Subject: A classroom data logger that pupils want to pick up

Dear design office,

We sell science kits to schools. Our pupils, aged eight and up, find data loggers dull, so we want a cube-shaped logger that stands on the desk as a small figure, with ball-jointed arms and legs that are posed by hand. Pupils should see the electronics inside. The two hands must look different, so that a class can tell left from right when it reads the motion sensor. They carry nothing. We expect to sell 5,000 a year.

It should measure light, UV, humidity, air quality, pressure, motion and sound, store readings on a microSD card and send them across a 10 m classroom. It needs a micro-USB socket, a 3.5 mm four-pole port, two 2.5 mm three-pole ports and a small speaker. It must run for three hours on a 3.7 V rechargeable cell. A teacher must be able to open it without special tools.

The cube may be up to 50 mm each way. In its display pose the figure must fit a shelf bay 200 mm wide and 190 mm high, weigh no more than 120 g, and stand on a desk lid that slopes 8 degrees. Any arm pose must hold by itself. Nothing may prick; we will test to EN 71-1.

It must join the building toys that schools own. One system has an 8 mm grid, 4.8 mm pin holes, 4.8 mm cross axles and 10.2 mm joint balls. The other uses 4 mm pegs set 15 mm apart.

Our maker moulds construction toys and holds fits to about 0.02 mm. The budget covers twelve moulds at most. We aim for 70 euros a piece ex works, with the tooling spread over three years.

Kind regards,
Product manager, school kits

**Design reasoning**

**What has to hold still**

Nothing is driven, so every joint is a brake. I size the brakes at the limits: 120 g on an 8 degree slope. The centre of mass will lie less than 95 mm above the ankles, so they must resist at most 0.12 × 9.81 × 95 × sin 8° ≈ 16 mN·m, or 8 each. The hips need about the same, because the cube's weight sits a little ahead of them. An arm held level asks up to 4 mN·m of its shoulder.

The toy's 10.2 mm ball is given; the socket is mine. A closed cup is simple, but its grip depends on a stiff wall and changes wildly with size. I use two sprung jaws instead. Each has a cup of the ball's own radius, moulded 0.1 mm too close. I estimate a jaw at 260 N/mm, so it presses with 26 N. The maker's 0.02 mm moves that by 5 N; an ordinary 0.1 mm tolerance would leave anything from no grip to double. About the line through the jaws, the weakest way, I get 2 × 26 N × 0.25 friction × 2.6 mm ≈ 34 mN·m, four times the need. The mouth is 9.8 mm wide, so each jaw gives 0.2 mm as the ball snaps in.

**Ten moulds, not seventeen**

Moulding every toy-style piece myself would take seventeen moulds. Twelve are allowed, and the price aim pushes the same way. I therefore buy the standard axles, friction pins, cross blocks and 112.5 degree connectors: twelve catalogue pieces per figure. One ABS ball socket serves both hips and both elbows, in two colours. One leg and one foot each serve both sides. That leaves ten moulds. At 5,000 a year, moulding also beats printing, which could not hold the ball fits.

**The cube**

The pin holes underneath need two rows on the 8 mm grid. Rows 24 mm apart leave 17 mm between their 7 mm bosses, too little for a 20 mm wide cell. Rows 32 mm apart leave 25 mm. The pins' 5.3 mm lips then need 37.3 mm inside, so with 2.4 mm walls I settle on a 42.5 mm cube.

I estimate a draw of 80 mA with everything awake, so three hours take 240 mAh. A 250 mAh pouch, 5 mm thick, hangs on foam tape under a level base board. In a case 42.5 mm high it would have only 0.5 mm to swell over the roofs of the peg grooves. I make the cube 43.5 mm high, which leaves 1.5 mm there and 3.5 mm beside them, and buy only a cell whose maker states a full swelling of 1 mm at most. Tape alone would locate the pouch poorly, so ten short ribs on the case floor fence it in. They are rounded, so as not to slit it on its way down.

Level boards stacked above it would put the ports in the side walls, and a board with sockets sticking out cannot be lowered into a box. I stand four cards on the base board instead, plugged in by 15-way headers of 2 mm pitch. The jacks, USB socket, switch and memory card then sit at the cards' upper edges and open through the lid. The radio's antenna also stands at an upper edge, clear of the copper planes. The sensor card is at the front, behind four holes for light, air and sound.

The case and lid are clear polycarbonate, which suits the lid's snap hooks. Drafting the outside by 1 degree would take 0.7 mm off each side over the height, so four slides form square walls. The lid's hooks have sloped backs, and a flat screwdriver in the 1.2 mm edge notch is meant to prise it off. Two foam strips under the lid, squeezed from 2 mm to 1.4, press the cards and the base board down onto their ledges.

**Hips and shoulders**

The cube stands on two bought pins, which snap into it above and end in cross axles below. Either pin could turn in its hole and let a leg swing round. A 47.6 mm cross axle through both hip sockets ties the two sides together, so the pelvis is rigid and only the balls move.

Each shoulder turns on a friction pin; I estimate 20 mN·m. With the standard pin, the inner end of the arm socket lies 20.2 mm from the cube's middle, and the cube's side is at 21.25. The right arm therefore stops under the cube at both ends of its swing. On the left I add 3 mm with a longer pin, the only pin I mould, and that arm turns all the way round.

**Limbs**

Leg and bent arm are polycarbonate: the leg for its 4.4 mm necks, the arm for a thin web above its elbow. Pupils will push a leg against its stop. 10 N at the ankle acts 44.5 mm from the hip neck: 445 N·mm / 7.4 mm³ ≈ 60 MPa where flutes thin the neck. Polycarbonate yields near 60 MPa and ABS near 40, so nothing is left in reserve: the flutes must go and the neck must be thickened before the leg's mould is cut. The knee is a fixed 45 degree bend, which saves a joint that would have to carry the cube.

The foot is ABS, with a sole of about 45 × 23 mm. Its jaws sit left and right of the ball, so fore-and-aft rocking is their weak way. A 4 mm groove down each cup leaves only the flanks pressing, further from that axis, which again gives about 34 mN·m.

The left hand is a claw, moulded in one piece with its arm. A pinned wrist would add a part and could work loose. A sprung blade 0.8 mm thick would always straighten again, and pushed out of its plane it would yield at about 65 × 2.1 / 57 = 2.4 N at the finger tips. A stiff acetal web, 12 mm wide and 2.6 mm thick, therefore joins claw and arm, and the elbow aims them. The narrowest place, 7.4 mm just before the claw's eye, bears about 65 × 8.3 / 33 = 16 N. The gate is in the ball, so the web fills from one end, and the weld lines behind the holes run lengthwise, where bending pulls at them least.

The right hand is an ABS block with a ball seat and two ringed prongs pressed into cross holes. Their metal tips are turned from stainless steel, which needs no plating, and end in 1.2 mm flats. Nickel silver would cut faster, but stainless steel is what toy rules allow despite its nickel.

**Wires and order of work**

No wire enters a limb. The cell's leads loop in front of the base board and run back to a keyed plug, which is mated on the bench. The lanyard cord goes through the case floor first. The base board then goes in with its cell, held by the sensor card as a handle. Three cards slide down grooves in the side walls, and the lid and memory card follow. Below, the order is mount pins, connectors, hip axles, hip sockets and cross axle, then shoulder, leg and foot on each side, then the arms and the right hand. Below the cube, everything but the glued tips comes apart by hand.

**Check against the brief**

- Cube within 50 mm: met, 42.5 mm each way and 43.5 high, and 44.8 over the switch lever.
- Shelf bay: met, about 173 mm wide and 172 high in the display pose.
- Mass: met by estimate, 106 g.
- Three hours: to be tested. With everything awake, 250 / 80 gives 3.1 hours from a new cell, and an aged one would fall short. The software therefore puts the radio and sensors to sleep between readings and is held to a mean draw of 60 mA, so that a cell down to 80 % still gives 250 × 0.8 / 60 = 3.3 hours.
- 8 degree slope: to be tested; I estimate that it tips just past 10.
- Poses hold: to be tested at the joints. The ABS jaws are stressed above what ABS bears for good and may lose half their grip, which still leaves twice the need.
- 10 m radio: to be tested; I estimate 16 m indoors.
- Storage, ports and speaker: met, with a microSD socket, micro-USB, one 3.5 mm four-pole jack, two 2.5 mm three-pole jacks and a 20 mm speaker. Sensing: to be tested. The UV sensor's solder pattern must be checked before boards are ordered.
- Both toy systems: met, with 4.8 mm holes, 10.2 mm balls, and two peg grooves 15 mm apart.
- Opening: a flat screwdriver is no special tool, but the force isn't shown yet. The hooks' 60 degree backs may bind, so their release must be worked out and tried.
- EN 71-1: to be tested. The tips are blunt; nickel release to the skin also needs a test.
- Moulds: met, ten.
- Hands and view: met, with a black claw on the left as seen from the front, a green two-pronged block on the right, and a clear case and lid.
- 70 euros: not costed. Parts, assembly and ten moulds spread over 15,000 pieces must be priced first. Catalogue pieces, the shared socket, leg and foot, and unplated tips serve it.

The arms have weak spots too. Pushed at its finger tips against the elbow's stop, the claw yields at its 4 mm neck, at about 65 × 6.3 / 78 = 5.2 N. The 10 N I allow at the leg would need 780 / 65 = 12 mm³, so this stays open until the neck is made thicker than 5 mm and the elbow's swing is checked again. The right arm's thin web still needs a sum for the same push.

design.py (build123d, millimetres) builds the pieces and their assembly, and ends with product, the parts list, where each made piece names the folder of its shop programs. Its other words: bodies: what moves as one, the first standing still; joins: how the copies of a body hold; joints: a tree, each at 0 in the pose drawn; holds_by: the pair that keeps a setting, or hand, or load; lifted: off the floor for this move; cables: drawn only; order: each copy with the way it comes from, and how far; show: about six seconds of the product at work; slack: loose by nature, but captive; limbs: a latch, tab or flap that bends as part of its piece; yearly: how many are made in a year; spec: the ratings, loads, sizes and flows of such a product; drives: what moves each axis; tools: tool points with their payload. Part 1 of 2:

FILE: design.py
"""Sensor cube figure: a clear data-logger cube that stands on hand-posed ball-joint limbs."""

import math

from build123d import *


DRAFT, FIT_DRAFT = 1, 0.6
SHUT_OFF = 5  # the lean of faces where one mould half slides onto the other
UP = (Align.CENTER, Align.CENTER, Align.MIN)
DOWN = (Align.CENTER, Align.CENTER, Align.MAX)
SIDES = (-1, 1)

# Technic standard: grid, pin hole, cross axle and ball
GRID = 8
HOLE_D = 4.8
HOLE_L = 7.8
COUNTERBORE_D = 6.2
COUNTERBORE_L = 0.8
BEAM_W = 7.4
BEAM_T = 7.6
RIB_W, RIB_R = 1.8, 0.3
TIGHT = 0.04  # cross holes are this much under their axles; building-toy moulds hold their fits to 0.02
END_PLAY = 0.2
BALL_D = 10.2
JAW_GRIP = 0.1  # each jaw's cup has the ball's radius and is moulded this much too close, so that it presses with its whole face
JAW_LIP = 0.1  # each jaw springs this much further as the ball passes its lip
CUP_GAP, SEAT_PLAY = 7.8, 0.2  # between the two cups the seat stands clear of the ball
LEAD_IN = 0.5
NECK_D = 4.4
FLUTE_W, FLUTE_FLOOR = 1.2, 1.9
BALL_CORE_D, BALL_CORE_TOP, BALL_CORE_MOUTH = 2.4, 1.2, 3.4  # balls are cored from behind for an even wall; the rim is eased

# Pins
PIN_D, PIN_BORE = 4.7, 2.2
PIN_COLLAR_D = 5.8
PIN_LIP_D, PIN_PLAY = 5.3, 0.1  # the lip ramps both ways, so a pin can be pulled out again
PIN_SLOT_W, PIN_SLOT_L = 1, 6
RIDGE_H, RIDGE_W, PIN_RIDGE_AT, PIN_LAND = 0.1, 0.8, 4.8, 0.3  # a ridge on each prong rubs in the hole on a flat land
LEFT_STAND_OFF = 3  # lets the left socket pass the side of the cube

# Axles
SHORT_AXLE_L = 2 * GRID - 0.4
HIP_AXLE_L = 3 * GRID - 0.4
CROSS_AXLE_L = 6 * GRID - 0.4

# Angle connector
CONNECTOR_ANGLE = 112.5
CONNECTOR_ARM = 12
TUBE_D = 7.2
TUBE_FLAT = 3.3

# Flanged bush: the end of a cross block and the stem of a ball socket
BUSH_D = 7.6
BUSH_WAIST_D, BUSH_WAIST_L = 6.6, 5.4
BUSH_SLOT_W = 1.4
BLOCK_WEB_W = 6.6

# Ball socket
SOCKET_W = 2 * GRID - END_PLAY
SOCKET_BACK = 12
SOCKET_CORNER = 1.8
JAW_HOLE_D, JAW_HOLE_FOOT = 4.4, 1.4  # a cone, drawn on to the middle of the seat
JAW_RECESS_W, JAW_RECESS_BACK, JAW_RECESS_DEEP = 5.6, 4.2, 1.4
NECK_SLOT_BACK, JAW_LEAD = 1.2, 1.7  # the slot runs on behind the ball, so that the bridge between the jaws is a spring
JAW_DIMPLE, JAW_DIMPLE_D, JAW_DIMPLE_DEEP = (-2.4, 5.6), 1.6, 0.25
JAW_HOLLOW_BACK, JAW_HOLLOW_H = 7.6, 5  # a slot from the seat into the cross hole, so that the jaws spread by hand
WINDOW_L, WINDOW_W, WINDOW_FLOOR, WINDOW_R = 4.8, 5.6, 2.1, 0.4
WINDOW_X, WINDOW_Y = -8.5, 3.8
WINDOW_GAP = 1.5  # the floors stop short of the side walls, which spring with the jaws

# Leg: the hip ball is the origin, +X is its back, +Y up
LEG_HOLES = [(0, -16.7), (0, -16.7 - GRID)]
LEG_BEAM, LEG_BEAM_W = (-13, -29), GRID - END_PLAY
KNEE = (-4, -31.6)
KNEE_D, KNEE_T, KNEE_HOLE_D = 7.8, 8, 3.4
KNEE_DIMPLE_D, KNEE_DIMPLE_R, KNEE_DIMPLE_DEEP = 1, 2.8, 0.4
KNEE_BEND, SHIN_L = 45, 24.8
ANKLE = (KNEE[0] + SHIN_L * math.sin(math.radians(KNEE_BEND)), KNEE[1] - SHIN_L * math.cos(math.radians(KNEE_BEND)))
LEG_FRAME_T, WEB_T, RIM_W = 4.2, 1.4, 1
LEG_KNOB_D, LEG_KNOB_T = 3.6, 4.4
LEG_KNOBS = [(-11, -11.4), (11.6, -11.8)]
LEG_FRAMES = [
    [(-11.6, -10.4), (-11.4, -12.8), (-2.6, -21), (-2.6, -13.6)],  # front bracket
    [(12, -10.8), (2.6, -13.6), (2.6, -19.6), (11.8, -13)],  # rear bracket
    [(-0.4, -32.6), (5.6, -40.8), (12.2, -37.4), (6.4, -29.6)],  # calf
    [(-6.4, -34), (-1.8, -42.6), (3.6, -39.6), (-2.4, -33)],  # shin guard
]
LEG_PISTONS = [((-10, -12), (-6.4, -29.4), 3, 2), ((12, -12.4), (7.2, -31.6), 2.6, 1.8)]  # from, to, barrel, rod
WAIST_POCKET = [(-2.8, 1.3), (-1.2, 0.45), (1.2, 0.45), (2.8, 1.3), (2.8, -1.3), (1.2, -0.45), (-1.2, -0.45), (-2.8, -1.3)]
WAIST_POCKET_DEEP = 0.8

# Foot: the ankle stands over the origin, the toe points to -Y
ANKLE_H = 18
SOLE_T = 1.6
FOOT_INSIDE, FOOT_PLATE, FOOT_COLUMN = 3.8, 6.6, 7.8  # half widths at the sole
FOOT_PLATE_LINE = [(-19, 0), (-18.8, 11), (-13.5, 12), (-6, 14.6), (-2.6, 19.4), (2.6, 19.4), (7.6, 0)]
FOOT_JAW_R = 3.4
FOOT_COLUMN_BASE = (-6, 7.8)
FOOT_RECESS = [(-3.9, 2), (-2, 18.6), (-0.8, 20), (0.8, 20), (2, 18.6), (5.6, 2)]
FOOT_RECESS_FLOOR = 6.4
FOOT_BEAD_D, FOOT_BEAD_PITCH, FOOT_BEADS = 2, 2.8, 3  # up the column's rear edge
PEDESTAL = (-6.6, 5.2, 11.6)  # front, back, height; the jaws spring from its top, so its height sets their grip
FOOT_ROOT_R = 0.6  # where the jaws leave the pedestal
CUP_RELIEF_W, CUP_RELIEF_PLAY = 4, 0.1  # a groove down each cup leaves the grip to its flanks, where it brakes the ankle most
CRADLE_W, CRADLE_H = 5.2, 15.6
PEDESTAL_WALL, CRADLE_WALL, CRADLE_ROOM_H = 1.6, 1.4, 11.2
FOOT_PISTON = [(-6, 14.4), (-19, 11.4)]
FOOT_PISTON_D = 3
FOOT_BOSS_Y, FOOT_BOSS_Z, FOOT_BOSS_D, FOOT_BOSS_HALF = -11, 4.3, 8.2, 11.4
HEEL_L, HEEL_W, HEEL_H, HEEL_WALL = 13, 7.4, 6, 1.5
TOE_BACK = -17.6
TOE_SOLE_FRONT, TOE_SOLE_BACK = (6.5, -31.6, 0), (11.2, -19, 0)
TOE_BROW, TOE_CREST = (4.8, -31, 9), (8.1, -19.4, 15)
TOE_RIDGE_FRONT = (0, -32, 9.7)
TOE_NOSE = (5.4, -32.2, 0)
TOE_SHOULDER = (0, -17.7, 8.3)
TOE_MOUTH_Y, TOE_MOUTH_H = -33, 7.4
TOE_TUNNEL = [(TOE_MOUTH_Y - TOE_MOUTH_H * math.tan(math.radians(SHUT_OFF)), 0), (TOE_MOUTH_Y, TOE_MOUTH_H), (-20.6, 13), (-19.2, 7), (-19, 0)]  # open to the front and the sole
TOE_TUNNEL_HALF, TOE_TUNNEL_LEAN, TOE_WALL = 3.9, 6.5, 1.1
TOE_POCKETS = [
    [(-30.1, 1.1), (-29.6, 8.2), (-27.9, 9.1), (-26.4, 1.1)],
    [(-25.3, 1.1), (-26.9, 9.9), (-23.7, 11.5), (-22.1, 1.1)],
    [(-20.9, 1.1), (-22.6, 12.1), (-20.2, 13.3), (-18.9, 8.2), (-18.9, 1.1)],
]

# Claw arm: the ball is the origin, the fingers point to +X; outlines are of the +Y half
CLAW_T, CLAW_RIB_T, CLAW_NECK_D = 2.6, 4.4, 4
CLAW_FORK = [(12.2, 0), (12.2, 5.6), (13, 6.4), (29.8, 9.5), (31.3, 9.5), (31.8, 5.2), (23.6, 5), (22.8, 4), (22.4, 0)]
CLAW_HEAD = [(45.5, 0), (45.5, 2.7), (40.7, 5.2), (35.9, 5.4), (36.5, 9.3), (49.8, 3.7), (56.1, 3.4), (60.4, 4.4), (62, 0)]
CLAW_HORNS = [[(13, 6.4), (29.8, 9.5), (31.3, 9.5), (31.8, 5.2), (28.8, 5.2), (28.8, 7.8), (13.2, 5.2)], [(36.5, 9.3), (49.8, 3.7), (49.4, 2.7), (38.6, 7), (38.6, 5.3), (35.9, 5.4)]]
CLAW_SPINE = [(11, 0), (11, 2), (22.6, 0.5), (22.6, 0)]
CLAW_HOLE_D = 2.8
CLAW_HOLES = [(17.6, 3.5), (71.3, 6.3), (75.9, 6), (80.4, 5.5)]
CLAW_EYE_X, CLAW_EYE_D, CLAW_EYE_RING = 54, 5.2, 7.2
CLAW_DIMPLE, CLAW_DIMPLE_D = (48, 1.5), 1.8
CLAW_EYE_BAR = 0.8
CLAW_WEB = [(21, 0), (21, 6), (40.7, 6), (47, 3.8), (47, 0)]  # joins fork and head stiffly
FINGER = [(56.1, 3.4), (64.8, 9.5), (73.6, 9.4), (80.8, 8.55), (80.2, 2.5), (73.6, 3.2), (66.5, 3.4), (61, 0.6), (58, 0.6)]
FINGER_TIP_D = 6.2
FINGER_LOW, FINGER_HIGH = 0.4, 3
FINGER_RAMP = [(58.8, 4.2), (64.8, 9.5), (68.6, 4.3)]  # foot of the ramp, and the two ends of its crease
THUMB = [(60, 0), (60, 2.4), (73.6, 2.2), (79, 1.6), (79, 0)]
THUMB_TIP_D, THUMB_HOLE_D = 3.4, 1.6
THUMB_RECESS = (71, 9, 2.4, 0.5)  # middle, length, width, depth

# Bent arm: the elbow ball is the origin
WRIST = (8.6, 40.3)
BENT_HOLES = [(WRIST[0], WRIST[1] - 2 * GRID), (WRIST[0], WRIST[1] - 3 * GRID)]
BENT_BEAM = [(4.9, 12.8), (8.7, 11.6), (12.3, 14.3), (12.3, 27), (11.2, 28), (4.9, 28)]
BENT_WEB = [(8.2, 12.4), (11.8, 7.4), (12.9, 3.9), (13.2, -0.4), (13.8, -1.4), (14.8, -1.2), (15.2, 4), (15, 7.8), (12, 14.6)]
BENT_WEB_T = 5.4
BENT_ELBOW, BENT_SLEEVE = (18.6, 3), (13.6, 2.2)
BENT_ROD_D = 3.2
BENT_KNOB_D, BENT_KNOB_T = 3.4, 4
BENT_KNOBS = [BENT_ELBOW, (15.3, 24.6), (-1.3, 29.6), (2.4, 21.9)]
BENT_GUSSETS = [[(11.6, 22.4), (15.6, 23.2), (16, 25.8), (11.4, 28)], [(2.4, 20.7), (5.4, 20.7), (5.4, 24.4), (2.6, 23.2)]]
BENT_GUSSET_T = 3
BENT_PISTON_D = (2.8, 1.8)
BENT_STRUTS = [((-1.3, 29.6), (5.6, 25.6), 2.8), ((-1.3, 29.6), (2.4, 21.9), 1.6)]

# Tool hand: the ball is the origin, the prongs point to +X; outlines are of the +Y half
HAND_T = GRID
HAND_FRONT = 12.2
HAND = [(-11.7, 0), (-11.7, 3), (-8.5, 8.7), (-3.3, 11.4), (HAND_FRONT, 11.4), (HAND_FRONT, 0)]
HAND_SLOT_W, HAND_JAW_R = 5.6, 11.9
HAND_RING_D, HAND_TUBE_D = 13, 6.7
HAND_WINDOW = [(-2.6, 6.1), (3, 6.1), (3, 10.4), (-2.6, 10.4)]
HAND_CUP_WALL_T, HAND_OUTER_WALL_T = 5, 3  # the walls either side of a window are sunk, and spring with the jaw
HAND_CUP_W = 2.2  # each cup holds the ball from below in its middle and from above at its ends, so that it has no undercut
HAND_SLIT_W, HAND_SLIT = 0.9, (4.6, 10.6)
HAND_MIDDLE_WINDOW = [(5, 3.6), (9, 3.6)]
HAND_BROW = [(7.6, 3.3), (10.9, 3.3)]
HAND_BROW_FLOOR = 2.6
HAND_AXLE_POCKET = [(4.4, 4.9), (10.9, 4.9), (10.9, 10.2), (4.4, 10.2)]
HAND_JAW_POCKET = [(-3.6, 10.1), (-7.6, 7.9), (-9.7, 4), (-4.8, 4), (-3.6, 5.6)]
HAND_CORNER_R = 0.6  # half a wall, in the corners of windows and pockets

# Prongs
SLEEVE_D, SLEEVE_L, SLEEVE_RINGS, SLEEVE_GROOVE = 6.4, 15.8, 4, 0.35
SLEEVE_BORE_D, SLEEVE_BORE_L = 2.4, 14
SLEEVE_AXLE_L = GRID - 0.7  # stops short of the hole's floor, to leave room for the gate's stub
SHANK_L, SHANK_PLAY = 5, 0.1  # room for the glue
TIP_ROD_D, TIP_BELLY_D, TIP_POINT_D = 1.2, 1.6, 1.2  # the points are blunted so that they don't prick
SPEAR = [(TIP_ROD_D, 0), (TIP_ROD_D, 4.6), (TIP_BELLY_D, 5.6), (TIP_BELLY_D, 9.8), (3.4, 9.8), (3.4, 10.2), (TIP_POINT_D, 14)]  # diameter, height
NEEDLE = [(TIP_ROD_D, 0), (TIP_ROD_D, 4.6), (TIP_BELLY_D, 5.6), (TIP_BELLY_D, 9.4), (TIP_POINT_D, 9.8)]

# Case and lid: the middle of the underside is the origin
CUBE = 42.5
WALL = 2.4
CUBE_H = CUBE + 1  # taller than wide, so that the cell can swell clear of the groove roofs
CASE_H = CUBE_H - WALL
INSIDE = CUBE / 2 - WALL
CORNER_R, EDGE_R = 1.2, 0.6
MOUNT_X = 2 * GRID
MOUNT_HOLES = [(side * MOUNT_X, k * GRID) for side in SIDES for k in (-1, 0, 1)]
MOUNT_BOSS_D, MOUNT_FLUTE_D = 7, 5.6  # a flute up the side wall over each boss makes room for the pin's lip
GROOVE_D, GROOVE_Z, GROOVE_L, GROOVE_PITCH = 4.05, 1.3, 15, 15  # fischertechnik grooves, for 4 mm pegs up to their blind end
GROOVE_ROOF_W, GROOVE_ROOF_H = 6.6, 4.4
FRONT_HOLES = [(-10, 29.3, 5.4), (15.8, 36.2, 3.4), (4, 17.5, 3.6), (-12.2, 38.3, 2.6)]  # x, z, diameter: light, air, air and sound
LANYARD_HOLES, LANYARD_HOLE_D = [(12.6, -16.9), (16.6, -16.9)], 1.6
LEDGE_Y, LEDGE_L, LEDGE_W, LEDGE_STOP_H = 14.2, 2.4, 1.4, 1.6
GRILLE_D, GRILLE_PITCH = 2.2, 3.6
GUIDE_PLAY, GUIDE_FLOOR = 0.1, 0.2  # grooves in the side walls lead the rear cards onto their sockets; the pins of a turned card miss the socket
HOOK_Y, HOOK_W, HOOK_T, HOOK_L, HOOK_BARB, HOOK_NOSE = 16.2, 2.8, 1.1, 10, 0.45, 2
HOOK_BACK, HOOK_PLAY = 60, 0.4  # the barbs' backs slope, so that the lid can be prised off
PRY_NOTCH = (1.8, 10, 1.2)
LID_PLAY, CARD_HEADROOM = 0.15, 0.2
FOAM, FOAM_X, FOAM_LAND = (3, 28, 2), 15.5, 0.5  # two strips under the lid press the cards, and with them the base board, onto the ledges
NAIL_NOTCH = (7, 5)  # to pull the memory card
SKIRT_L, SKIRT_T, SKIRT_H = 26, 1.2, 1.6
COMB_L, COMB_TOOTH, COMB_H = 1.6, 1.5, 3.6

# Boards
BASE_T, BASE_W, BASE_Z = 1.2, 36.9, 11.4
BASE_FRONT, BASE_BACK = -15.6, BASE_W / 2
BASE_TOP = BASE_Z + BASE_T
BOARD_R = 1
CARD_T, CARD_W, CARD_H = 1.6, 35.6, 21.7
REAR_CARD_W, REAR_CARD_R = 39.2, 0.7
PORT_EDGE_W, PORT_EDGE = 27.6, 23.3  # between their shoulders the rear cards reach up to the lid
CARD_Y = {"sensor": -12.5, "controller": -4.1, "radio": 3.5, "port": 11}  # front faces
BUS_PINS, BUS_PITCH, BUS_PIN, BUS_HOLE_D = 15, 2, 0.5, 0.8
GRIP = 0.02
BUS_SOCKET_H, BUS_MATE, BUS_TAIL, BUS_LEG, BUS_CONTACT_T = 4.3, 4, 2.8, 1.7, 0.2
BUS_BAR, BUS_FACE = 1.5, 3  # standard 2 mm angled header: the bar's depth, and its mating face from the solder row
BUS_ROW = 2.4  # above a card's lower edge
BUS_X = [(k - (BUS_PINS - 1) / 2) * BUS_PITCH for k in range(BUS_PINS)]
CARD_Z = BASE_TOP + BUS_SOCKET_H + BUS_FACE - BUS_ROW
MIC_PORT, MIC_PORT_D = (-12.9, 18.5), 0.7  # the microphone listens through the card

# Bought parts inside the cube
CELL_T, CELL_W, CELL_L, CELL_HEAD = 5, 20, 31.5, 4.5  # pouch cell 502030
CELL_Y = 1.2
CELL_TAPE = (16, 24, 0.5)
CELL_Z = BASE_Z - CELL_TAPE[2] - CELL_T  # it hangs under the base board, with room below to swell
CELL_RIB_W, CELL_RIB_R, CELL_RIB_PLAY, CELL_RIB_H = 1.4, 0.5, 0.4, BASE_Z - 2
CELL_RIBS_FRONT, CELL_RIBS_REAR = (-7.5, 0), (-7.5, 7.5)  # the leads loop past the front on the right
LEAD_D = 1
CELL_SOCKET, CELL_SOCKET_AT = (4.25, 3.7, 4.7), (11, 15.35)  # Molex PicoBlade 53398-0271, top entry
CELL_SOCKET_EARS = (7.65, 2.2, 0.6)
CELL_PLUG, CELL_PLUG_HEAD, CELL_PLUG_PITCH = (3.2, 2.4, 3), (4.25, 3.2, 1), 1.25
SWITCH, SWITCH_X = (8.6, 4.5, 4.4), 6.5  # C&K OS102011MA1Q slide switch; its lever stands out of the lid
SWITCH_LEVER, SWITCH_TRAVEL, SWITCH_PLAY = (2, 4, 1.5), 2, 1
SWITCH_AT = (SWITCH_X, PORT_EDGE - SWITCH[1] / 2)
SWITCH_PITCH, SWITCH_PIN_HOLE, SWITCH_LEG_X, SWITCH_LEG_HOLE = 2, 0.9, 4.1, 1.5
SPEAKER_D, SPEAKER_H, SPEAKER_RIM, SPEAKER_RIM_H = 20, 4, 1.6, 0.5
SPEAKER_TRAY, SPEAKER_FLOOR, SPEAKER_CUP, SPEAKER_SHEET = 2, 14.6, 10, 0.5
SPEAKER_TAPE_D, SPEAKER_TAPE_T, SPEAKER_Y = 7, 1.6, 7.6
SPEAKER_PADS = [(-15.5, SPEAKER_Y - side * 1.2) for side in SIDES]
SPEAKER_LEAD_D = 0.7
# Jacks for the 3.5 mm four-pole plug and the 2.5 mm stereo plug; tags from the sleeve to the tip
JACK_35 = dict(wide=6.1, long=12.1, high=5, nose=5, bore=3.6, recess=8, tags=[(2.3, -11.3), (-2.3, -3.2), (-2.3, -6.2), (-2.3, -10.2)], pegs=[(0, -1.6), (0, -8.6)])
JACK_25 = dict(wide=5, long=10, high=4, nose=4, bore=2.6, recess=7.2, tags=[(1.8, -3), (-1.8, -5.2), (-1.8, -8.6)], pegs=[(0, -1.4), (0, -7)])
JACK_X, JACK_NOSE_L, JACK_NOSE_PLAY, JACK_RECESS_DEEP = 10.5, 2, 0.4, 0.8  # the lid holds each nose
JACK_TAG, JACK_TAG_HOLE, JACK_PEG_D, JACK_PEG_HOLE = (0.3, 1.2, 2.5), 1.6, 1.1, 1.2
JACKS = [(-JACK_X, JACK_25), (0, JACK_35), (JACK_X, JACK_25)]
USB, USB_X, USB_SHEET = (7.5, 5, 2.45), -7.5, 0.3  # Molex 105017-0001 micro-B receptacle
USB_PROUD, USB_OPENING = 0.7, (11.4, 9.2, 0.8)  # takes the standard's 10.6 x 8.5 plug body, even with square corners
USB_FRONT_LEG, USB_SLOT, USB_REAR_LEG, USB_HOLE_D = (3.5, -2.15), (0.6, 1.3), (2.5, -4.85), 0.85  # from the mouth
USB_AT = (USB_X, PORT_EDGE + USB_PROUD)
CARD_SOCKET, CARD_SOCKET_AT = (12, 11.4, 1.4), (7, 16.1)  # Molex 104031-0811
RADIO_AT = (-9, PORT_EDGE - 8.7)  # Microchip RN4871; its antenna stands at the card's upper edge, clear of the planes
MEMORY_CARD, MEMORY_PLAY = (11, 15, 0.8), 0.8  # microSD
SHEET = 0.3

# Lanyard
CORD_D = 0.9
BUCKLE_W, BUCKLE_T, BUCKLE_L, BUCKLE_HEAD, BUCKLE_BAR = 6.4, 3, 21, 9.6, 3
BUCKLE_SLOT_W, BUCKLE_SLOT_X, BUCKLE_TONGUE_T = 1, 1.8, 1.6
BUCKLE_POCKET_W, BUCKLE_POCKET_L = 2.4, 3  # the cord's two ends pass through
KNOT_W, KNOT_L, KNOT_R, KNOT_FLOOR = 4.2, 5.4, 1.5, 0.9  # and are knotted in a room that opens to the back

# Pose: turns about X, Y and Z of the cube
LEAN_BACK = 7.8
LEFT_SHOULDER, RIGHT_SHOULDER = 54, -11
CLAW_TURN, BENT_TURN, HAND_TURN = (93.5, 35.5, 126.5), (86, 9, -22), (90.5, 6.5, 67)
LEG_TURNS = [(5.5, -7, 0), (-26, -12, -17)]
TOE_TURNS = [11.5, -1]
BUCKLE_AT, BUCKLE_TURN = (18, -13, -40.4), (96, 5, -6)


# Features that the mouldings share


def outline(points, both_sides=False):
    """A polygon, or one that is completed by its mirror image across X."""
    if both_sides:
        points = points + [(x, -y) for x, y in reversed(points) if y]
    clockwise = sum(a[0] * b[1] - a[1] * b[0] for a, b in zip(points, points[1:] + points[:1])) < 0
    with BuildSketch() as sketch:
        Polygon(*(points[::-1] if clockwise else points), align=None)
    return sketch.sketch


def mirrored(points):
    return [points, [(x, -y) for x, y in reversed(points)]]


def disc(at, d):
    with BuildSketch() as sketch:
        with Locations(at):
            Circle(d / 2)
    return sketch.sketch


def oblong(at, length, width, radius=0):
    with BuildSketch() as sketch:
        with Locations(at):
            RectangleRounded(length, width, radius) if radius else Rectangle(length, width)
    return sketch.sketch


def tongue(end, root, width):
    """A strip along X from root, rounded about end."""
    with BuildSketch() as sketch:
        with Locations((end, 0)):
            Circle(width / 2)
        with Locations(((end + root) / 2, 0)):
            Rectangle(abs(end - root), width)
    return sketch.sketch


def cross(over=0):
    """Section of a cross axle; over makes it larger or smaller, for a hole."""
    with BuildSketch() as sketch:
        Rectangle(GRID, RIB_W + over)
        Rectangle(RIB_W + over, GRID)
        Circle((HOLE_D + over) / 2, mode=Mode.INTERSECT)
        fillet([corner for corner in sketch.vertices() if min(abs(corner.X), abs(corner.Y)) > RIB_R], RIB_R)
    return sketch.sketch


def cross_hole():
    return cross(-TIGHT)


def drafted(sketch, height, draft=DRAFT):
    with BuildPart() as prism:
        extrude(sketch, amount=height, taper=draft)
    return prism.part


def sunk(sketch, face, floor, draft=DRAFT):
    """The room of a drafted pocket, from the height face down to floor."""
    return drafted(sketch, face - floor, draft).mirror(Plane.XY.offset(face / 2))


def add_slabs(thick, *sketches):
    """Plates that are drafted both ways from the parting plane."""
    halves = [drafted(sketch, thick / 2) for sketch in sketches]
    add(halves + [half.mirror(Plane.XY) for half in halves])


def rounded(room, radius, blind):
    """The room of a pocket with its upright corners rounded, and those at its floor if it is blind."""
    with BuildPart() as pocket:
        add(room)
        floor, *_, mouth = pocket.faces().sort_by(Axis.Z)
        corners = pocket.edges() - mouth.edges()
        fillet(corners if blind else corners - floor.edges(), radius)
    return pocket.part


def cut_pockets(thick, floor, *sketches, radius=0):
    """Drafted pockets in both faces of a plate."""
    rooms = [sunk(sketch, thick / 2, floor) for sketch in sketches]
    if radius:
        rooms = [rounded(room, radius, floor > 0) for room in rooms]
    add(rooms + [room.mirror(Plane.XY) for room in rooms], mode=Mode.SUBTRACT)


def cut_windows(thick, *sketches, radius=0):
    """Openings that are drafted from both faces."""
    cut_pockets(thick, 0, *sketches, radius=radius)


def add_rod(start, end, d, mode=Mode.ADD):
    way = Vector(end) - Vector(start)
    with Locations(Plane(Vector(start), z_dir=way)):
        Cylinder(d / 2, way.length, align=UP, mode=mode)


def add_piston(start, end, barrel, rod):
    add_rod(start, end, rod)
    add_rod(start, (Vector(start) + Vector(end)) / 2 + (Vector(end) - Vector(start)) / 20, barrel)


def ball_core(at):
    with BuildPart() as core:
        with Locations((*at, -BALL_D / 2)):
            add(drafted(disc((0, 0), BALL_CORE_D), BALL_D / 2 + BALL_CORE_TOP))
            Cone(BALL_CORE_MOUTH / 2 + 1, BALL_CORE_D / 2 - 0.1, LEAD_IN, align=UP)
    return core.part


def add_ball(at, root, neck=NECK_D, fluted=False):
    """A ball on its neck, which starts at root."""
    add_rod(root, at, neck)
    way = Vector(at) - Vector(root)
    if fluted:
        with BuildSketch(mode=Mode.PRIVATE) as flute:
            with Locations(Vector(root) + way * (1 - BALL_D / 4 / way.length) / 2):
                SlotOverall(way.length - BALL_D / 2, FLUTE_W, rotation=math.degrees(math.atan2(way.Y, way.X)))
        cut_pockets(neck + 0.2, FLUTE_FLOOR, flute.sketch)
    with Locations(at):
        Sphere(BALL_D / 2)
    add(ball_core(at), mode=Mode.SUBTRACT)


def pin_hole(length, draft=FIT_DRAFT):
    """The room of a counterbored pin hole along Z."""
    flare = length / 2 * math.tan(math.radians(draft))
    with BuildPart() as hole:
        Cone(HOLE_D / 2, HOLE_D / 2 + flare, length / 2, align=UP) if draft else Cylinder(HOLE_D / 2, length / 2, align=UP)
        mirror(about=Plane.XY)
        with Locations(*[(0, 0, side * length / 2) for side in SIDES]):
            Cylinder(COUNTERBORE_D / 2, 2 * COUNTERBORE_L)
    return hole.part


def between_jaws(spread):
    """Section of the room between two jaws that a ball has to spread by so much each."""
    return disc((0, -spread), BALL_D) & disc((0, spread), BALL_D)


def ball_seat(lip, lead=2 * LEAD_IN):
    """The room of a ball between jaws at +Y and -Y: two cups, and the mouth along Z with its lead-in at the height lip."""
    throat = BALL_D / 2 - JAW_GRIP - 2 * JAW_LIP
    with BuildPart() as seat:
        with BuildSketch():
            add(between_jaws(JAW_GRIP))
            add(disc((0, 0), BALL_D + 2 * SEAT_PLAY) & oblong((0, 0), 2 * BALL_D, CUP_GAP - 2 * SEAT_PLAY))
            split(bisect_by=Plane.YZ)
        revolve(axis=Axis.Y)
        extrude(between_jaws(JAW_GRIP + JAW_LIP) & oblong((0, 0), CUP_GAP, BALL_D), amount=lip)
        with Locations((0, 0, lip - lead)):
            Cone(throat, throat + (lead + LEAD_IN) / 2, lead + LEAD_IN, align=UP)
    return seat.part


def bush_hole():
    """The room of a bush's axle hole along Z."""
    half = sunk(cross(BEAM_T * math.tan(math.radians(FIT_DRAFT)) - TIGHT), BEAM_T / 2, 0, FIT_DRAFT)
    return half + half.mirror(Plane.XY)


def bush_waist(back):
    """The room round a bush's waist, with its two slots; the bush is at the origin and its root lies at back along X."""
    with BuildPart() as waist:
        with BuildSketch():
            with Locations(((back - GRID) / 2, 0)):
                Rectangle(back + GRID, 2 * GRID)
            add(tongue(0, back, BUSH_WAIST_D), mode=Mode.SUBTRACT)
            Rectangle(BUSH_SLOT_W, 2 * GRID)
        extrude(amount=BUSH_WAIST_L / 2, both=True)
    return waist.part


def add_axle(start, end):
    """A cross axle along X with chamfered ends."""
    with BuildPart(mode=Mode.PRIVATE) as axle:
        with Locations(Plane.YZ.offset(start)):
            Cylinder(HOLE_D / 2 + END_PLAY, end - start, align=UP)
        chamfer(axle.edges().filter_by(GeomType.CIRCLE), LEAD_IN + END_PLAY)
        extrude(Plane.YZ.offset(start) * cross(), amount=end - start, mode=Mode.INTERSECT)
    add(axle.part)


def pin_end(start):
    """One half of a friction pin along +X: a collar and two springy prongs, each with a friction ridge and a lip."""
    shank, root, tip = PIN_D / 2, start + COUNTERBORE_L - PIN_PLAY, start + HOLE_L
    rub, rub_r, lip, lip_r = start + PIN_RIDGE_AT, HOLE_D / 2 + RIDGE_H, tip - COUNTERBORE_L, PIN_LIP_D / 2
    with BuildPart() as pin:
        with BuildSketch():
            Polygon((0, PIN_BORE / 2 - tip * math.tan(math.radians(FIT_DRAFT))), (0, PIN_COLLAR_D / 2), (root, PIN_COLLAR_D / 2), (root, shank),
                    (rub - RIDGE_W, shank), (rub - PIN_LAND / 2, rub_r), (rub + PIN_LAND / 2, rub_r), (rub + RIDGE_W, shank),
                    (lip, shank), (lip + lip_r - shank, lip_r), (tip, shank - 0.05), (tip, PIN_BORE / 2), align=None)
        revolve(axis=Axis.X)
        extrude(tongue(tip - PIN_SLOT_L + PIN_SLOT_W / 2, tip + 1, PIN_SLOT_W), amount=HOLE_D, both=True, mode=Mode.SUBTRACT)
        for x, radius in ((rub, rub_r), (lip, lip_r)):  # both fade out toward the slot, where the prongs can't give
            with BuildSketch(Plane.YZ.offset(x)):
                Circle(GRID / 2)
                SlotOverall(2 * radius + 0.02, PIN_D + 0.02, mode=Mode.SUBTRACT)
            extrude(amount=RIDGE_W + PIN_PLAY, both=True, mode=Mode.SUBTRACT)
    return pin.part


# Pins, axles and connectors; all but the long pin and the ball socket are bought


def make_mount_pin():
    with BuildPart() as pin:
        add(pin_end(0))
        with Locations(Plane.YZ):
            Cylinder(PIN_BORE / 2 + 0.1, COUNTERBORE_L, align=UP)
        add_axle(-HOLE_L + END_PLAY, COUNTERBORE_L - 0.1)
    return pin.part


def shoulder_pin(stand_off):
    with BuildPart() as pin:
        add(pin_end((END_PLAY + stand_off) / 2))
        mirror(about=Plane.YZ)
    return pin.part


def make_shoulder_pin():
    return shoulder_pin(0)


def make_long_shoulder_pin():
    return shoulder_pin(LEFT_STAND_OFF)


def axle(length):
    with BuildPart() as part:
        add_axle(-length / 2, length / 2)
    return part.part


def make_short_axle():
    return axle(SHORT_AXLE_L)


def make_hip_axle():
    return axle(HIP_AXLE_L)


def make_cross_axle():
    return axle(CROSS_AXLE_L)


def connector_arms():
    """The end face of each arm, looking outward."""
    return [Plane(Rot(0, 0, turn) * Plane.YZ.offset(CONNECTOR_ARM).location) for turn in (0, CONNECTOR_ANGLE)]


def make_angle_connector():
    upper, lower = connector_arms()
    with BuildPart() as connector:
        add_slabs(HOLE_L, disc((0, 0), BEAM_W))
        with Locations(upper, lower):
            Cylinder(TUBE_D / 2, CONNECTOR_ARM, align=DOWN)
        with Locations(lower):
            with Locations(*[(0, side * (TUBE_FLAT + 1), 0) for side in SIDES]):
                Box(TUBE_D, 2, HOLE_L, align=DOWN, mode=Mode.SUBTRACT)
        add(pin_hole(HOLE_L), mode=Mode.SUBTRACT)
        for arm in (upper, lower):
            extrude(arm * cross_hole(), amount=-HOLE_L, mode=Mode.SUBTRACT)
    return connector.part


def make_cross_block():
    """The bush stands at the origin; the pin hole runs along Y, one grid step further on."""
    with BuildPart() as block:
        add_slabs(BEAM_T, tongue(0, GRID / 2, BUSH_D))
        add_slabs(BEAM_W - 0.2, oblong((GRID * 0.75 - 0.5, 0), GRID / 2 + 1, BLOCK_WEB_W))
        with Locations(Pos(GRID, 0, 0) * Rot(90, 0, 0)):
            Cylinder(BEAM_W / 2, HOLE_L)
            add(pin_hole(HOLE_L, 0), mode=Mode.SUBTRACT)
        add(bush_waist(GRID / 2 + 0.2), mode=Mode.SUBTRACT)
        add(bush_hole(), mode=Mode.SUBTRACT)
    return block.part


def jaw_recess():
    return tongue(0, -JAW_RECESS_BACK, JAW_RECESS_W)


def jaw_hollow():
    return sunk(oblong((0, 0), JAW_HOLLOW_H, CUP_GAP - 0.8), 0, -JAW_HOLLOW_BACK, FIT_DRAFT)


def jaw_holes():
    with BuildPart() as holes:
        with Locations(*[Rot(side * 90, 0, 0) for side in SIDES]):
            Cone(JAW_HOLE_FOOT / 2, JAW_HOLE_D / 2, SOCKET_W / 2 - JAW_RECESS_DEEP, align=UP)
    return holes.part


def socket_room():
    """The room between a socket's jaws, which open to +X."""
    with BuildPart() as room:
        add(ball_seat(BEAM_T / 2, JAW_LEAD))
        add(jaw_hollow())
        extrude(Plane.ZY * tongue(-NECK_SLOT_BACK, GRID, CUP_GAP), amount=BEAM_T, both=True)
    return Rot(0, 90, 0) * room.part


def make_ball_socket():
    """The ball's centre is the origin; the cross hole and the stem follow along -X on the grid."""
    tip, half = BEAM_T / 2, SOCKET_W / 2
    floors = drafted(oblong((WINDOW_X, 0), GRID, 2 * (WINDOW_Y - WINDOW_GAP) + WINDOW_W), WINDOW_FLOOR)
    windows = [sunk(oblong((WINDOW_X, side * WINDOW_Y), WINDOW_L, WINDOW_W, WINDOW_R), BEAM_T / 2, 0) - floors for side in SIDES]
    with BuildPart() as socket:
        body = outline([(-SOCKET_BACK, 0), (-SOCKET_BACK, half), (tip - 2 * SOCKET_CORNER, half), (tip, half - SOCKET_CORNER), (tip, 0)], True)
        add_slabs(BEAM_T, body, tongue(-2 * GRID, 1 - SOCKET_BACK, BUSH_D))
        with BuildSketch(Plane.XZ):  # round jaw tips
            Rectangle(GRID, 2 * GRID, align=(Align.MIN, Align.CENTER))
            Circle(tip + 0.02, mode=Mode.SUBTRACT)
        extrude(amount=GRID, both=True, mode=Mode.SUBTRACT)
        add(socket_room(), mode=Mode.SUBTRACT)
        for side in SIDES:
            extrude(Plane.XZ.offset(side * half) * jaw_recess(), amount=JAW_RECESS_DEEP, both=True, mode=Mode.SUBTRACT)
        cut_pockets(BEAM_T, BEAM_T / 2 - JAW_DIMPLE_DEEP, *[disc((JAW_DIMPLE[0], side * JAW_DIMPLE[1]), JAW_DIMPLE_D) for side in SIDES])
        add(windows + [window.mirror(Plane.XY) for window in windows], mode=Mode.SUBTRACT)
        add(jaw_holes(), mode=Mode.SUBTRACT)
        extrude(Plane.XZ * Pos(-GRID, 0) * cross_hole(), amount=GRID, both=True, mode=Mode.SUBTRACT)
        with Locations((-2 * GRID, 0)):
            add(bush_waist(2 * GRID - SOCKET_BACK - 0.1), mode=Mode.SUBTRACT)
        extrude(Pos(-2 * GRID, 0) * cross_hole(), amount=BEAM_T, both=True, mode=Mode.SUBTRACT)
    return socket.part


# Limbs


def frame_pocket(points):
    """What lies inside the rim of a frame, clear of the leg's knee."""
    with BuildSketch() as pocket:
        add(outline(points))
        offset(amount=-RIM_W, kind=Kind.INTERSECTION)
        add(disc(KNEE, KNEE_D + 0.4), mode=Mode.SUBTRACT)
    return pocket.sketch


def make_leg():
    top, bottom = LEG_BEAM
    with BuildPart() as leg:
        add_ball((0, 0), (0, top - 0.5), fluted=True)
        add_ball(ANKLE, KNEE, fluted=True)
        add_slabs(LEG_FRAME_T, *map(outline, LEG_FRAMES))
        for piston in LEG_PISTONS:
            add_piston(*piston)
        cut_pockets(NECK_D + 0.2, WEB_T / 2, *map(frame_pocket, LEG_FRAMES))
        add_slabs(LEG_KNOB_T, *[disc(knob, LEG_KNOB_D) for knob in LEG_KNOBS])
        add_slabs(BEAM_T, oblong((0, (top + bottom) / 2), LEG_BEAM_W, top - bottom, 2 * RIM_W))
        add_slabs(KNEE_T, disc(KNEE, KNEE_D))
        with Locations(*LEG_HOLES):
            add(pin_hole(BEAM_T), mode=Mode.SUBTRACT)
        cut_pockets(BEAM_T, BEAM_T / 2 - WAIST_POCKET_DEEP, Pos(0, LEG_HOLES[0][1] - GRID / 2) * outline(WAIST_POCKET))
        cut_windows(KNEE_T, disc(KNEE, KNEE_HOLE_D))
        with Locations(*[(*KNEE, side * KNEE_T / 2) for side in SIDES]):
            with PolarLocations(KNEE_DIMPLE_R, 4, 45):
                Cylinder(KNEE_DIMPLE_D / 2, 2 * KNEE_DIMPLE_DEEP, mode=Mode.SUBTRACT)
    return leg.part


def cut_facet(*corners):
    """Takes off what lies outside the plane through three corners of the toe."""
    a, b, c = map(Vector, corners)
    normal = (b - a).cross(c - a)
    outward = normal if normal.dot(a - Vector(0, -24, 5)) > 0 else -normal
    split(bisect_by=Plane(a, z_dir=outward), keep=Keep.BOTTOM)


def toe():
    """The faceted toe cap, before its pockets."""
    with BuildPart() as cap:
        with Locations((0, TOE_BACK, 0)):
            Box(2 * GRID, 3 * GRID, 3 * GRID, align=(Align.MIN, Align.MAX, Align.MIN))
        cut_facet(TOE_SOLE_FRONT, TOE_SOLE_BACK, TOE_BROW)
        cut_facet(TOE_BROW, TOE_CREST, TOE_RIDGE_FRONT)
        cut_facet(TOE_SOLE_FRONT, TOE_BROW, TOE_RIDGE_FRONT)
        cut_facet(TOE_NOSE, (0, TOE_NOSE[1], 0), TOE_RIDGE_FRONT)
        cut_facet(TOE_CREST, (0, *TOE_CREST[1:]), TOE_SHOULDER)
        cut_facet((0, TOE_BACK, 0), (1, TOE_BACK, 0), TOE_SHOULDER)
        mirror(about=Plane.YZ)
    return cap.part


def foot_wall(profile, inside, outside):
    """A pair of upright walls with a side profile, drafted on both faces."""
    lean = 3 * GRID * math.tan(math.radians(FIT_DRAFT))
    with BuildPart() as wall:
        extrude(Plane.YZ * profile, amount=outside)
        extrude(Plane.XZ * outline([(inside, 0), (outside, 0), (outside - lean, 3 * GRID), (inside + lean, 3 * GRID)]), amount=4 * GRID, both=True, mode=Mode.INTERSECT)
        mirror(about=Plane.YZ)
    return wall.part


def tunnel_wedge(half):
    """The room between two walls that lean toward each other through the toe."""
    with BuildPart() as wedge:
        with BuildSketch(Plane.XZ):
            Trapezoid(2 * half, 2 * GRID, 90 - TOE_TUNNEL_LEAN, align=(Align.CENTER, Align.MIN))
        extrude(amount=5 * GRID)
    return wedge.part


def foot_side_rooms():
    """The toe's three pockets and the column's recess on the +X side."""
    rooms = [Plane.YZ * sunk(outline(points), TOE_SOLE_BACK[0] + 1, 0, FIT_DRAFT) - tunnel_wedge(TOE_TUNNEL_HALF + TOE_WALL) for points in TOE_POCKETS]
    return [*rooms, Plane.YZ * sunk(outline(FOOT_RECESS), FOOT_COLUMN + 0.2, FOOT_RECESS_FLOOR)]


def foot_boss():
    half = drafted(disc((FOOT_BOSS_Y, FOOT_BOSS_Z), FOOT_BOSS_D), FOOT_BOSS_HALF - FOOT_PLATE + 1)
    return Plane.YZ.offset(FOOT_PLATE - 1) * half


def foot_boss_hole():
    with BuildPart() as hole:
        with Locations(Plane.YZ.offset(FOOT_BOSS_HALF) * Pos(FOOT_BOSS_Y, FOOT_BOSS_Z)):
            Cylinder(HOLE_D / 2, FOOT_BOSS_HALF - FOOT_PLATE + 0.5, align=DOWN)
            Cylinder(COUNTERBORE_D / 2, 2 * COUNTERBORE_L)
    return hole.part


def foot_cores():
    with BuildPart() as tunnel:
        extrude(Plane.YZ * outline(TOE_TUNNEL), amount=GRID, both=True)
        add(tunnel_wedge(TOE_TUNNEL_HALF), mode=Mode.INTERSECT)
    # pedestal and heel are hollow from below
    front, back, high = PEDESTAL
    return [tunnel.part,
            drafted(oblong((0, (front + back) / 2), 2 * FOOT_INSIDE + 1, back - front - 2 * PEDESTAL_WALL), high - PEDESTAL_WALL),
            drafted(oblong((0, (front + back) / 2), CRADLE_W - 2 * CRADLE_WALL, back - front - 2 * PEDESTAL_WALL - 0.2), CRADLE_ROOM_H),
            drafted(oblong((0, (back + HEEL_L - HEEL_WALL) / 2), HEEL_W - 2 * HEEL_WALL, HEEL_L - HEEL_WALL - back), HEEL_H - HEEL_WALL)]


def pedestal():
    """The block that ties the jaws together; its top runs up into each of them in a cove."""
    front, back, high = PEDESTAL
    with BuildPart() as block:
        add(drafted(oblong((0, (front + back) / 2), 2 * FOOT_INSIDE + 2, back - front), high + FOOT_ROOT_R))
        extrude(Plane.XZ * oblong((0, high + GRID / 2), 2 * FOOT_INSIDE + 0.3, GRID, FOOT_ROOT_R), amount=GRID, both=True, mode=Mode.SUBTRACT)
    return block.part


def cup_relief():
    """The room of the grooves down the middle of a foot's cups, open to the mouth; the ball's centre is the origin."""
    radius = BALL_D / 2 + CUP_RELIEF_PLAY
    with BuildPart() as relief:
        Sphere(radius, arc_size2=0, align=DOWN)
        Cone(radius, radius + radius * math.tan(math.radians(FIT_DRAFT)), radius, align=UP)
        add(sunk(oblong((0, 0), 2 * BALL_D, CUP_RELIEF_W), radius, -radius, FIT_DRAFT), mode=Mode.INTERSECT)
    return relief.part


def make_foot():
    front, back, _ = PEDESTAL
    with BuildSketch() as column:
        with Locations((0, ANKLE_H)):
            Circle(FOOT_JAW_R)
        Polygon((FOOT_COLUMN_BASE[0], 0), (FOOT_COLUMN_BASE[1], 0), (FOOT_JAW_R, ANKLE_H), (-FOOT_JAW_R, ANKLE_H), align=None)
    with BuildPart() as foot:
        add(toe())
        add(foot_wall(outline(FOOT_PLATE_LINE), FOOT_INSIDE, FOOT_PLATE))
        add(foot_wall(column.sketch, FOOT_INSIDE, FOOT_COLUMN))
        add(drafted(oblong((0, (TOE_BACK - 1 + back) / 2), 2 * FOOT_INSIDE + 2, back - TOE_BACK + 1), SOLE_T))
        add(pedestal())
        add(drafted(oblong((0, (front + back) / 2), CRADLE_W, back - front), CRADLE_H))
        add(drafted(oblong((0, (back - 2 + HEEL_L) / 2), HEEL_W, HEEL_L - back + 2, HEEL_WALL), HEEL_H))
        (y0, z0), (y1, z1) = FOOT_PISTON
        add_rod((0, y0 + 1, z0), (0, y1, z1), FOOT_PISTON_D)
        web = outline([(y0 + 1, 0), (y0 + 1, z0), (y1, z1), (y1, 0)])
        add(foot_wall(web, -1, FOOT_PISTON_D / 2 + 0.2))
        add([foot_boss(), foot_boss().mirror(Plane.YZ)])
        for side in SIDES:
            for z in [k * FOOT_BEAD_PITCH for k in range(1, FOOT_BEADS + 1)]:
                y = FOOT_COLUMN_BASE[1] + (FOOT_JAW_R - FOOT_COLUMN_BASE[1]) * z / ANKLE_H - FOOT_BEAD_D / 8
                add_rod((side * (FOOT_PLATE - 0.5), y, z), (side * (FOOT_COLUMN - 0.3), y, z), FOOT_BEAD_D)
        with Locations(Pos(0, 0, ANKLE_H) * Rot(0, 0, 90)):
            add(ball_seat(FOOT_JAW_R, JAW_LEAD), mode=Mode.SUBTRACT)
        add(Pos(0, 0, ANKLE_H) * cup_relief(), mode=Mode.SUBTRACT)
        for room in (*foot_side_rooms(), foot_boss_hole()):
            add([room, room.mirror(Plane.YZ)], mode=Mode.SUBTRACT)
        add(foot_cores(), mode=Mode.SUBTRACT)
    return foot.part


def claw_finger():
    """The +Y finger, which climbs from the palm on a slanted ramp."""
    foot, outer, inner = FINGER_RAMP
    with BuildSketch() as shape:
        add(outline(FINGER))
        add(disc(CLAW_HOLES[-1], FINGER_TIP_D))
    with BuildPart() as finger:
        add(drafted(shape.sketch, FINGER_HIGH))
        add(drafted(shape.sketch, FINGER_LOW).mirror(Plane.XY))
        ramp = Vector(*outer, FINGER_HIGH) - Vector(*foot, CLAW_T / 2)
        split(bisect_by=Plane((*outer, FINGER_HIGH), z_dir=(Vector(inner) - Vector(outer)).cross(ramp)), keep=Keep.BOTTOM)
    return finger.part

def make_claw_arm():
    middle, length, width, depth = THUMB_RECESS
    finger = claw_finger()
    with BuildPart() as arm:
        add_ball((0, 0), (CLAW_FORK[0][0] + 0.4, 0), CLAW_NECK_D)
        add_slabs(CLAW_T, *[outline(points, True) for points in (CLAW_FORK, CLAW_WEB, CLAW_HEAD, THUMB)], disc(THUMB[-1], THUMB_TIP_D))
        add_slabs(CLAW_RIB_T, *[outline(points) for horn in CLAW_HORNS for points in mirrored(horn)])
        add_slabs(CLAW_RIB_T + 0.2, outline(CLAW_SPINE, True), disc((CLAW_EYE_X, 0), CLAW_EYE_RING))
        add([finger, finger.mirror(Plane.XZ)])
        cut_windows(2 * FINGER_HIGH, *[disc((x, side * y), CLAW_HOLE_D) for x, y in CLAW_HOLES for side in SIDES], disc(THUMB[-1], THUMB_HOLE_D))
        cut_pockets(CLAW_RIB_T, CLAW_T / 4, *[disc((CLAW_DIMPLE[0], side * CLAW_DIMPLE[1]), CLAW_DIMPLE_D) for side in SIDES])
        with BuildSketch():  # the eye, with a bar across it
            with Locations((CLAW_EYE_X, 0)):
                Circle(CLAW_EYE_D / 2)
                Rectangle(CLAW_EYE_RING, CLAW_EYE_BAR, mode=Mode.SUBTRACT)
        extrude(amount=CLAW_RIB_T, both=True, mode=Mode.SUBTRACT)
        cut_pockets(CLAW_T, CLAW_T / 2 - depth, oblong((middle, 0), length, width, RIM_W))
    return arm.part


def make_bent_arm():
    with BuildPart() as arm:
        add_ball((0, 0), BENT_SLEEVE)
        add_ball(WRIST, (WRIST[0], BENT_BEAM[-1][1] - 0.5))
        add_rod(BENT_SLEEVE, BENT_ELBOW, BENT_ROD_D)
        add_slabs(BENT_WEB_T, outline(BENT_WEB))
        add_piston(BENT_KNOBS[1], BENT_ELBOW, *BENT_PISTON_D)
        for strut in BENT_STRUTS:
            add_rod(*strut)
        add_slabs(BENT_GUSSET_T, *map(outline, BENT_GUSSETS))
        add_slabs(BENT_KNOB_T, *[disc(knob, BENT_KNOB_D) for knob in BENT_KNOBS])
        add_slabs(BEAM_T, outline(BENT_BEAM))
        with Locations(*BENT_HOLES):
            add(pin_hole(BEAM_T), mode=Mode.SUBTRACT)
    return arm.part


def hand_axle_holes():
    return [Plane.YZ.offset(HAND_FRONT) * Pos(side * GRID, 0) * cross_hole() for side in SIDES]


def hand_cup_middle():
    """The strip across the middle of both cups, which narrows downward."""
    with BuildPart() as strip:
        with BuildSketch(Plane.XZ):
            Trapezoid(HAND_CUP_W + HAND_T * math.tan(math.radians(SHUT_OFF)), HAND_T, 90 - SHUT_OFF, rotation=180)
        extrude(amount=GRID, both=True)
    return strip.part


def make_tool_hand():
    (rear, _), (front, _), (_, outer), _ = HAND_WINDOW
    above, below = [Cylinder(BALL_D / 2 + SEAT_PLAY, HAND_T / 2, align=align) for align in (UP, DOWN)]
    middle = hand_cup_middle()
    with BuildSketch() as middle_window:
        add(outline(HAND_MIDDLE_WINDOW, True))
        Circle(HAND_RING_D / 2, mode=Mode.SUBTRACT)
    with BuildPart() as hand:
        add_slabs(HAND_T, outline(HAND, True))
        extrude(Plane.XZ * tongue(0, 2 * GRID, 2 * HAND_JAW_R), amount=2 * GRID, both=True, mode=Mode.INTERSECT)  # the jaws swing past the arm
        add(ball_seat(HAND_CUP_WALL_T / 2), mode=Mode.SUBTRACT)
        add([above & middle, *(below - middle).solids()], mode=Mode.SUBTRACT)
        cut_windows(HAND_T, disc((0, 0), BALL_D + 3 * SEAT_PLAY) & oblong((0, 0), 2 * GRID, CUP_GAP))
        cut_windows(HAND_T, tongue(0, -2 * GRID, HAND_SLOT_W))
        cut_windows(HAND_T, middle_window.sketch, *map(outline, mirrored(HAND_WINDOW)), radius=HAND_CORNER_R)
        cut_pockets(HAND_T, HAND_CUP_WALL_T / 2, disc((0, 0), BALL_D + 4 * SEAT_PLAY))
        cut_pockets(HAND_T, HAND_CUP_WALL_T / 2, oblong(((rear + front) / 2, 0), front - rear + 0.2, 2 * outer), radius=HAND_CORNER_R)
        cut_pockets(HAND_T, HAND_OUTER_WALL_T / 2, *[oblong(((rear + front) / 2, side * outer), front - rear + 0.2, GRID / 2) for side in SIDES], radius=HAND_CORNER_R)
        cut_pockets(HAND_T, HAND_BROW_FLOOR, outline(HAND_BROW, True), radius=HAND_CORNER_R)
        cut_pockets(HAND_T, WINDOW_FLOOR, *map(outline, mirrored(HAND_AXLE_POCKET)), radius=HAND_CORNER_R)
        for side in SIDES:
            add_rod((HAND_FRONT - GRID - 0.5, side * GRID, 0), (HAND_FRONT - 0.5, side * GRID, 0), HAND_TUBE_D)
        cut_pockets(HAND_T, WEB_T / 2, *map(outline, mirrored(HAND_JAW_POCKET)), radius=HAND_CORNER_R)
        cut_pockets(HAND_T, WINDOW_FLOOR, *[oblong((sum(HAND_SLIT) / 2, side * GRID), HAND_SLIT[1] - HAND_SLIT[0], HAND_SLIT_W) for side in SIDES])
        for hole in hand_axle_holes():
            extrude(hole, amount=-GRID, mode=Mode.SUBTRACT)
    return hand.part


def make_prong_sleeve():
    """A ringed sleeve along +X with an axle end behind it."""
    r, step = SLEEVE_D / 2, SLEEVE_L / SLEEVE_RINGS
    grooves = [(k * step + way * SLEEVE_GROOVE, r - SLEEVE_GROOVE * (way == 0)) for k in range(1, SLEEVE_RINGS) for way in (-1, 0, 1)]
    seat, floor = SLEEVE_BORE_D / 2, SLEEVE_L - SLEEVE_BORE_L
    bore = [(SLEEVE_L, seat), (SLEEVE_L - SHANK_L, seat), (SLEEVE_L - SHANK_L, seat - 0.25), (floor, seat - 0.4), (floor, 0)]
    with BuildPart() as sleeve:
        with BuildSketch():
            Polygon((0, 0), (0, r), *grooves, (SLEEVE_L - SLEEVE_GROOVE, r), (SLEEVE_L, r - SLEEVE_GROOVE), *bore, align=None)
        revolve(axis=Axis.X)
        add_axle(-SLEEVE_AXLE_L, 1)
    return sleeve.part


def tip_profile(steps):
    """Diameter and height along a tip, from the chamfered end of its shank to its point."""
    shank = SLEEVE_BORE_D - SHANK_PLAY
    return [(shank - 0.6, -SHANK_L), (shank, 0.5 - SHANK_L), (shank, 0), *steps]


def tip(steps):
    profile = tip_profile(steps)
    with BuildPart() as part:
        with BuildSketch(Plane.XZ):
            Polygon((0, profile[0][1]), *[(d / 2, z) for d, z in profile], (0, profile[-1][1]), align=None)
        revolve(axis=Axis.Z)
    return part.part


def make_spear_tip():
    return tip(SPEAR)


def make_needle_tip():
    return tip(NEEDLE)


# The cube


def grille_holes():
    ring = [(GRILLE_PITCH * k * math.cos(2 * math.pi * n / (6 * k)), GRILLE_PITCH * k * math.sin(2 * math.pi * n / (6 * k))) for k in (1, 2) for n in range(6 * k)]
    return [(x, CARD_Z + SPEAKER_Y + z, GRILLE_D) for x, z in [(0, 0), *ring]]


def case_room():
    return sunk(oblong((0, 0), 2 * INSIDE, 2 * INSIDE, BOARD_R), CASE_H, WALL, FIT_DRAFT)


def case_grooves():
    """The rooms of the two grooves that enter the underside from the back."""
    flare = GROOVE_L * math.tan(math.radians(FIT_DRAFT))
    with BuildPart() as grooves:
        with Locations(*[Plane.XZ.offset(-CUBE / 2) * Pos(side * GROOVE_PITCH / 2, GROOVE_Z) * Rot(0, 0, -90) for side in SIDES]):
            Cone(GROOVE_D / 2 + flare, GROOVE_D / 2, GROOVE_L, align=UP)
    return grooves.part


def case_openings(wall):
    """Sketches of what passes through the front, rear or side wall, as seen from the front or the right."""
    if wall == "front":
        return [disc((x, z), d) for x, z, d in FRONT_HOLES]
    if wall == "rear":
        return [disc((x, z), d) for x, z, d in grille_holes()]
    return [oblong((side * HOOK_Y, CASE_H - HOOK_L + (HOOK_NOSE - HOOK_PLAY) / 2), HOOK_W + 2 * HOOK_PLAY, HOOK_NOSE + HOOK_PLAY) for side in SIDES]


def up_to_rim(sketch, floor):
    """The room of a groove in the case's wall, which widens from its floor to the rim."""
    return Pos(0, 0, floor) * drafted(sketch, CASE_H - floor, -FIT_DRAFT)


def board_stop():
    """A post that keeps the base board against the rear wall, with a lead-in."""
    with BuildPart() as stop:
        add(drafted(oblong((0, BASE_FRONT - LEDGE_W / 2), LEDGE_W + 0.6, LEDGE_W), BASE_Z + LEDGE_STOP_H, FIT_DRAFT))
        chamfer(stop.faces().sort_by(Axis.Z)[-1].edges().sort_by(Axis.Y)[-1], LEAD_IN)
    return stop.part


def cell_ribs():
    """Ribs from the pin bosses and the front and rear walls that fence in the cell, rounded where the pouch slides past."""
    beside, wall = CELL_W / 2 + CELL_RIB_PLAY, INSIDE + 0.5
    front, rear = CELL_Y - CELL_L / 2 - CELL_RIB_PLAY, CELL_Y + CELL_L / 2 + CELL_RIB_PLAY
    ribs = [oblong((math.copysign((beside + MOUNT_X) / 2, x), y), MOUNT_X - beside, CELL_RIB_W) for x, y in MOUNT_HOLES]
    ribs += [oblong((x, (front - wall) / 2), CELL_RIB_W, wall + front) for x in CELL_RIBS_FRONT]
    ribs += [oblong((x, (rear + wall) / 2), CELL_RIB_W, wall - rear) for x in CELL_RIBS_REAR]
    return [rounded(drafted(rib, CELL_RIB_H, FIT_DRAFT).mirror(Plane.XY), CELL_RIB_R, True).mirror(Plane.XY) for rib in ribs]


def make_case():
    boss_h = HOLE_L - COUNTERBORE_L
    guides = [oblong((0, y + CARD_T / 2), REAR_CARD_W + 3 * GUIDE_PLAY, CARD_T + 2 * GUIDE_PLAY) for name, y in CARD_Y.items() if name != "sensor"]
    with BuildPart() as case:
        extrude(oblong((0, 0), CUBE, CUBE, CORNER_R), amount=CASE_H)
        add(case_room(), mode=Mode.SUBTRACT)
        add([drafted(disc(hole, MOUNT_BOSS_D), boss_h, FIT_DRAFT) for hole in MOUNT_HOLES])
        add([drafted(oblong((side * GROOVE_PITCH / 2, CUBE / 2 - GROOVE_L / 2 - 1), GROOVE_ROOF_W, GROOVE_L + 0.6), GROOVE_ROOF_H) for side in SIDES])
        add([drafted(oblong((side * (INSIDE - LEDGE_W / 2), y), LEDGE_W + 1, LEDGE_L), BASE_Z) for side in SIDES for y in (-LEDGE_Y, LEDGE_Y)])
        add(cell_ribs())  # the pin holes and flutes below cut them clear of the pins
        with Locations(*[(side * (INSIDE - 0.1), 0) for side in SIDES]):
            add(board_stop())
        with Locations(*[(x, y, HOLE_L / 2) for x, y in MOUNT_HOLES]):
            add(pin_hole(HOLE_L).split(Plane.XY.offset(boss_h - HOLE_L / 2), Keep.BOTTOM), mode=Mode.SUBTRACT)
        add([up_to_rim(disc(hole, MOUNT_FLUTE_D), boss_h) for hole in MOUNT_HOLES], mode=Mode.SUBTRACT)
        add([up_to_rim(guide, CARD_Z - GUIDE_FLOOR) for guide in guides], mode=Mode.SUBTRACT)
        with Locations(*LANYARD_HOLES):
            Cylinder(LANYARD_HOLE_D / 2, WALL, align=UP, mode=Mode.SUBTRACT)
        add(case_grooves(), mode=Mode.SUBTRACT)
        for plane, wall in ((Plane.XZ.offset(CUBE / 2), "front"), (Plane.XZ.offset(-CUBE / 2), "rear"), (Plane.YZ.offset(CUBE / 2), "side"), (Plane.YZ.offset(-CUBE / 2), "side")):
            extrude(plane.offset(WALL + 0.5) * Sketch(case_openings(wall)), amount=-2 * (WALL + 0.5), mode=Mode.SUBTRACT)
    return case.part


def jack_mouths():
    return [((x, CARD_Y["port"] - jack["high"] / 2), jack) for x, jack in JACKS]


def lid_openings():
    """For the jacks' noses, the USB plug, the switch lever and the memory card."""
    jacks = [disc(at, jack["nose"] + JACK_NOSE_PLAY) for at, jack in jack_mouths()]
    usb = oblong((USB_X, CARD_Y["controller"] - USB[2] / 2), *USB_OPENING)
    lever = oblong((SWITCH_X, CARD_Y["controller"] - SWITCH[2] / 2), SWITCH_LEVER[0] + SWITCH_TRAVEL + SWITCH_PLAY, SWITCH_LEVER[2] + SWITCH_PLAY, LEAD_IN)
    x, y = CARD_SOCKET_AT[0], CARD_Y["radio"] - CARD_SOCKET[2] / 2
    memory = oblong((x, y), MEMORY_CARD[0] + MEMORY_PLAY, MEMORY_CARD[2] + MEMORY_PLAY, 0.3)
    return [*jacks, usb, lever, memory, oblong((x, y - NAIL_NOTCH[1] / 2 + 0.5), *NAIL_NOTCH, 1.5)]
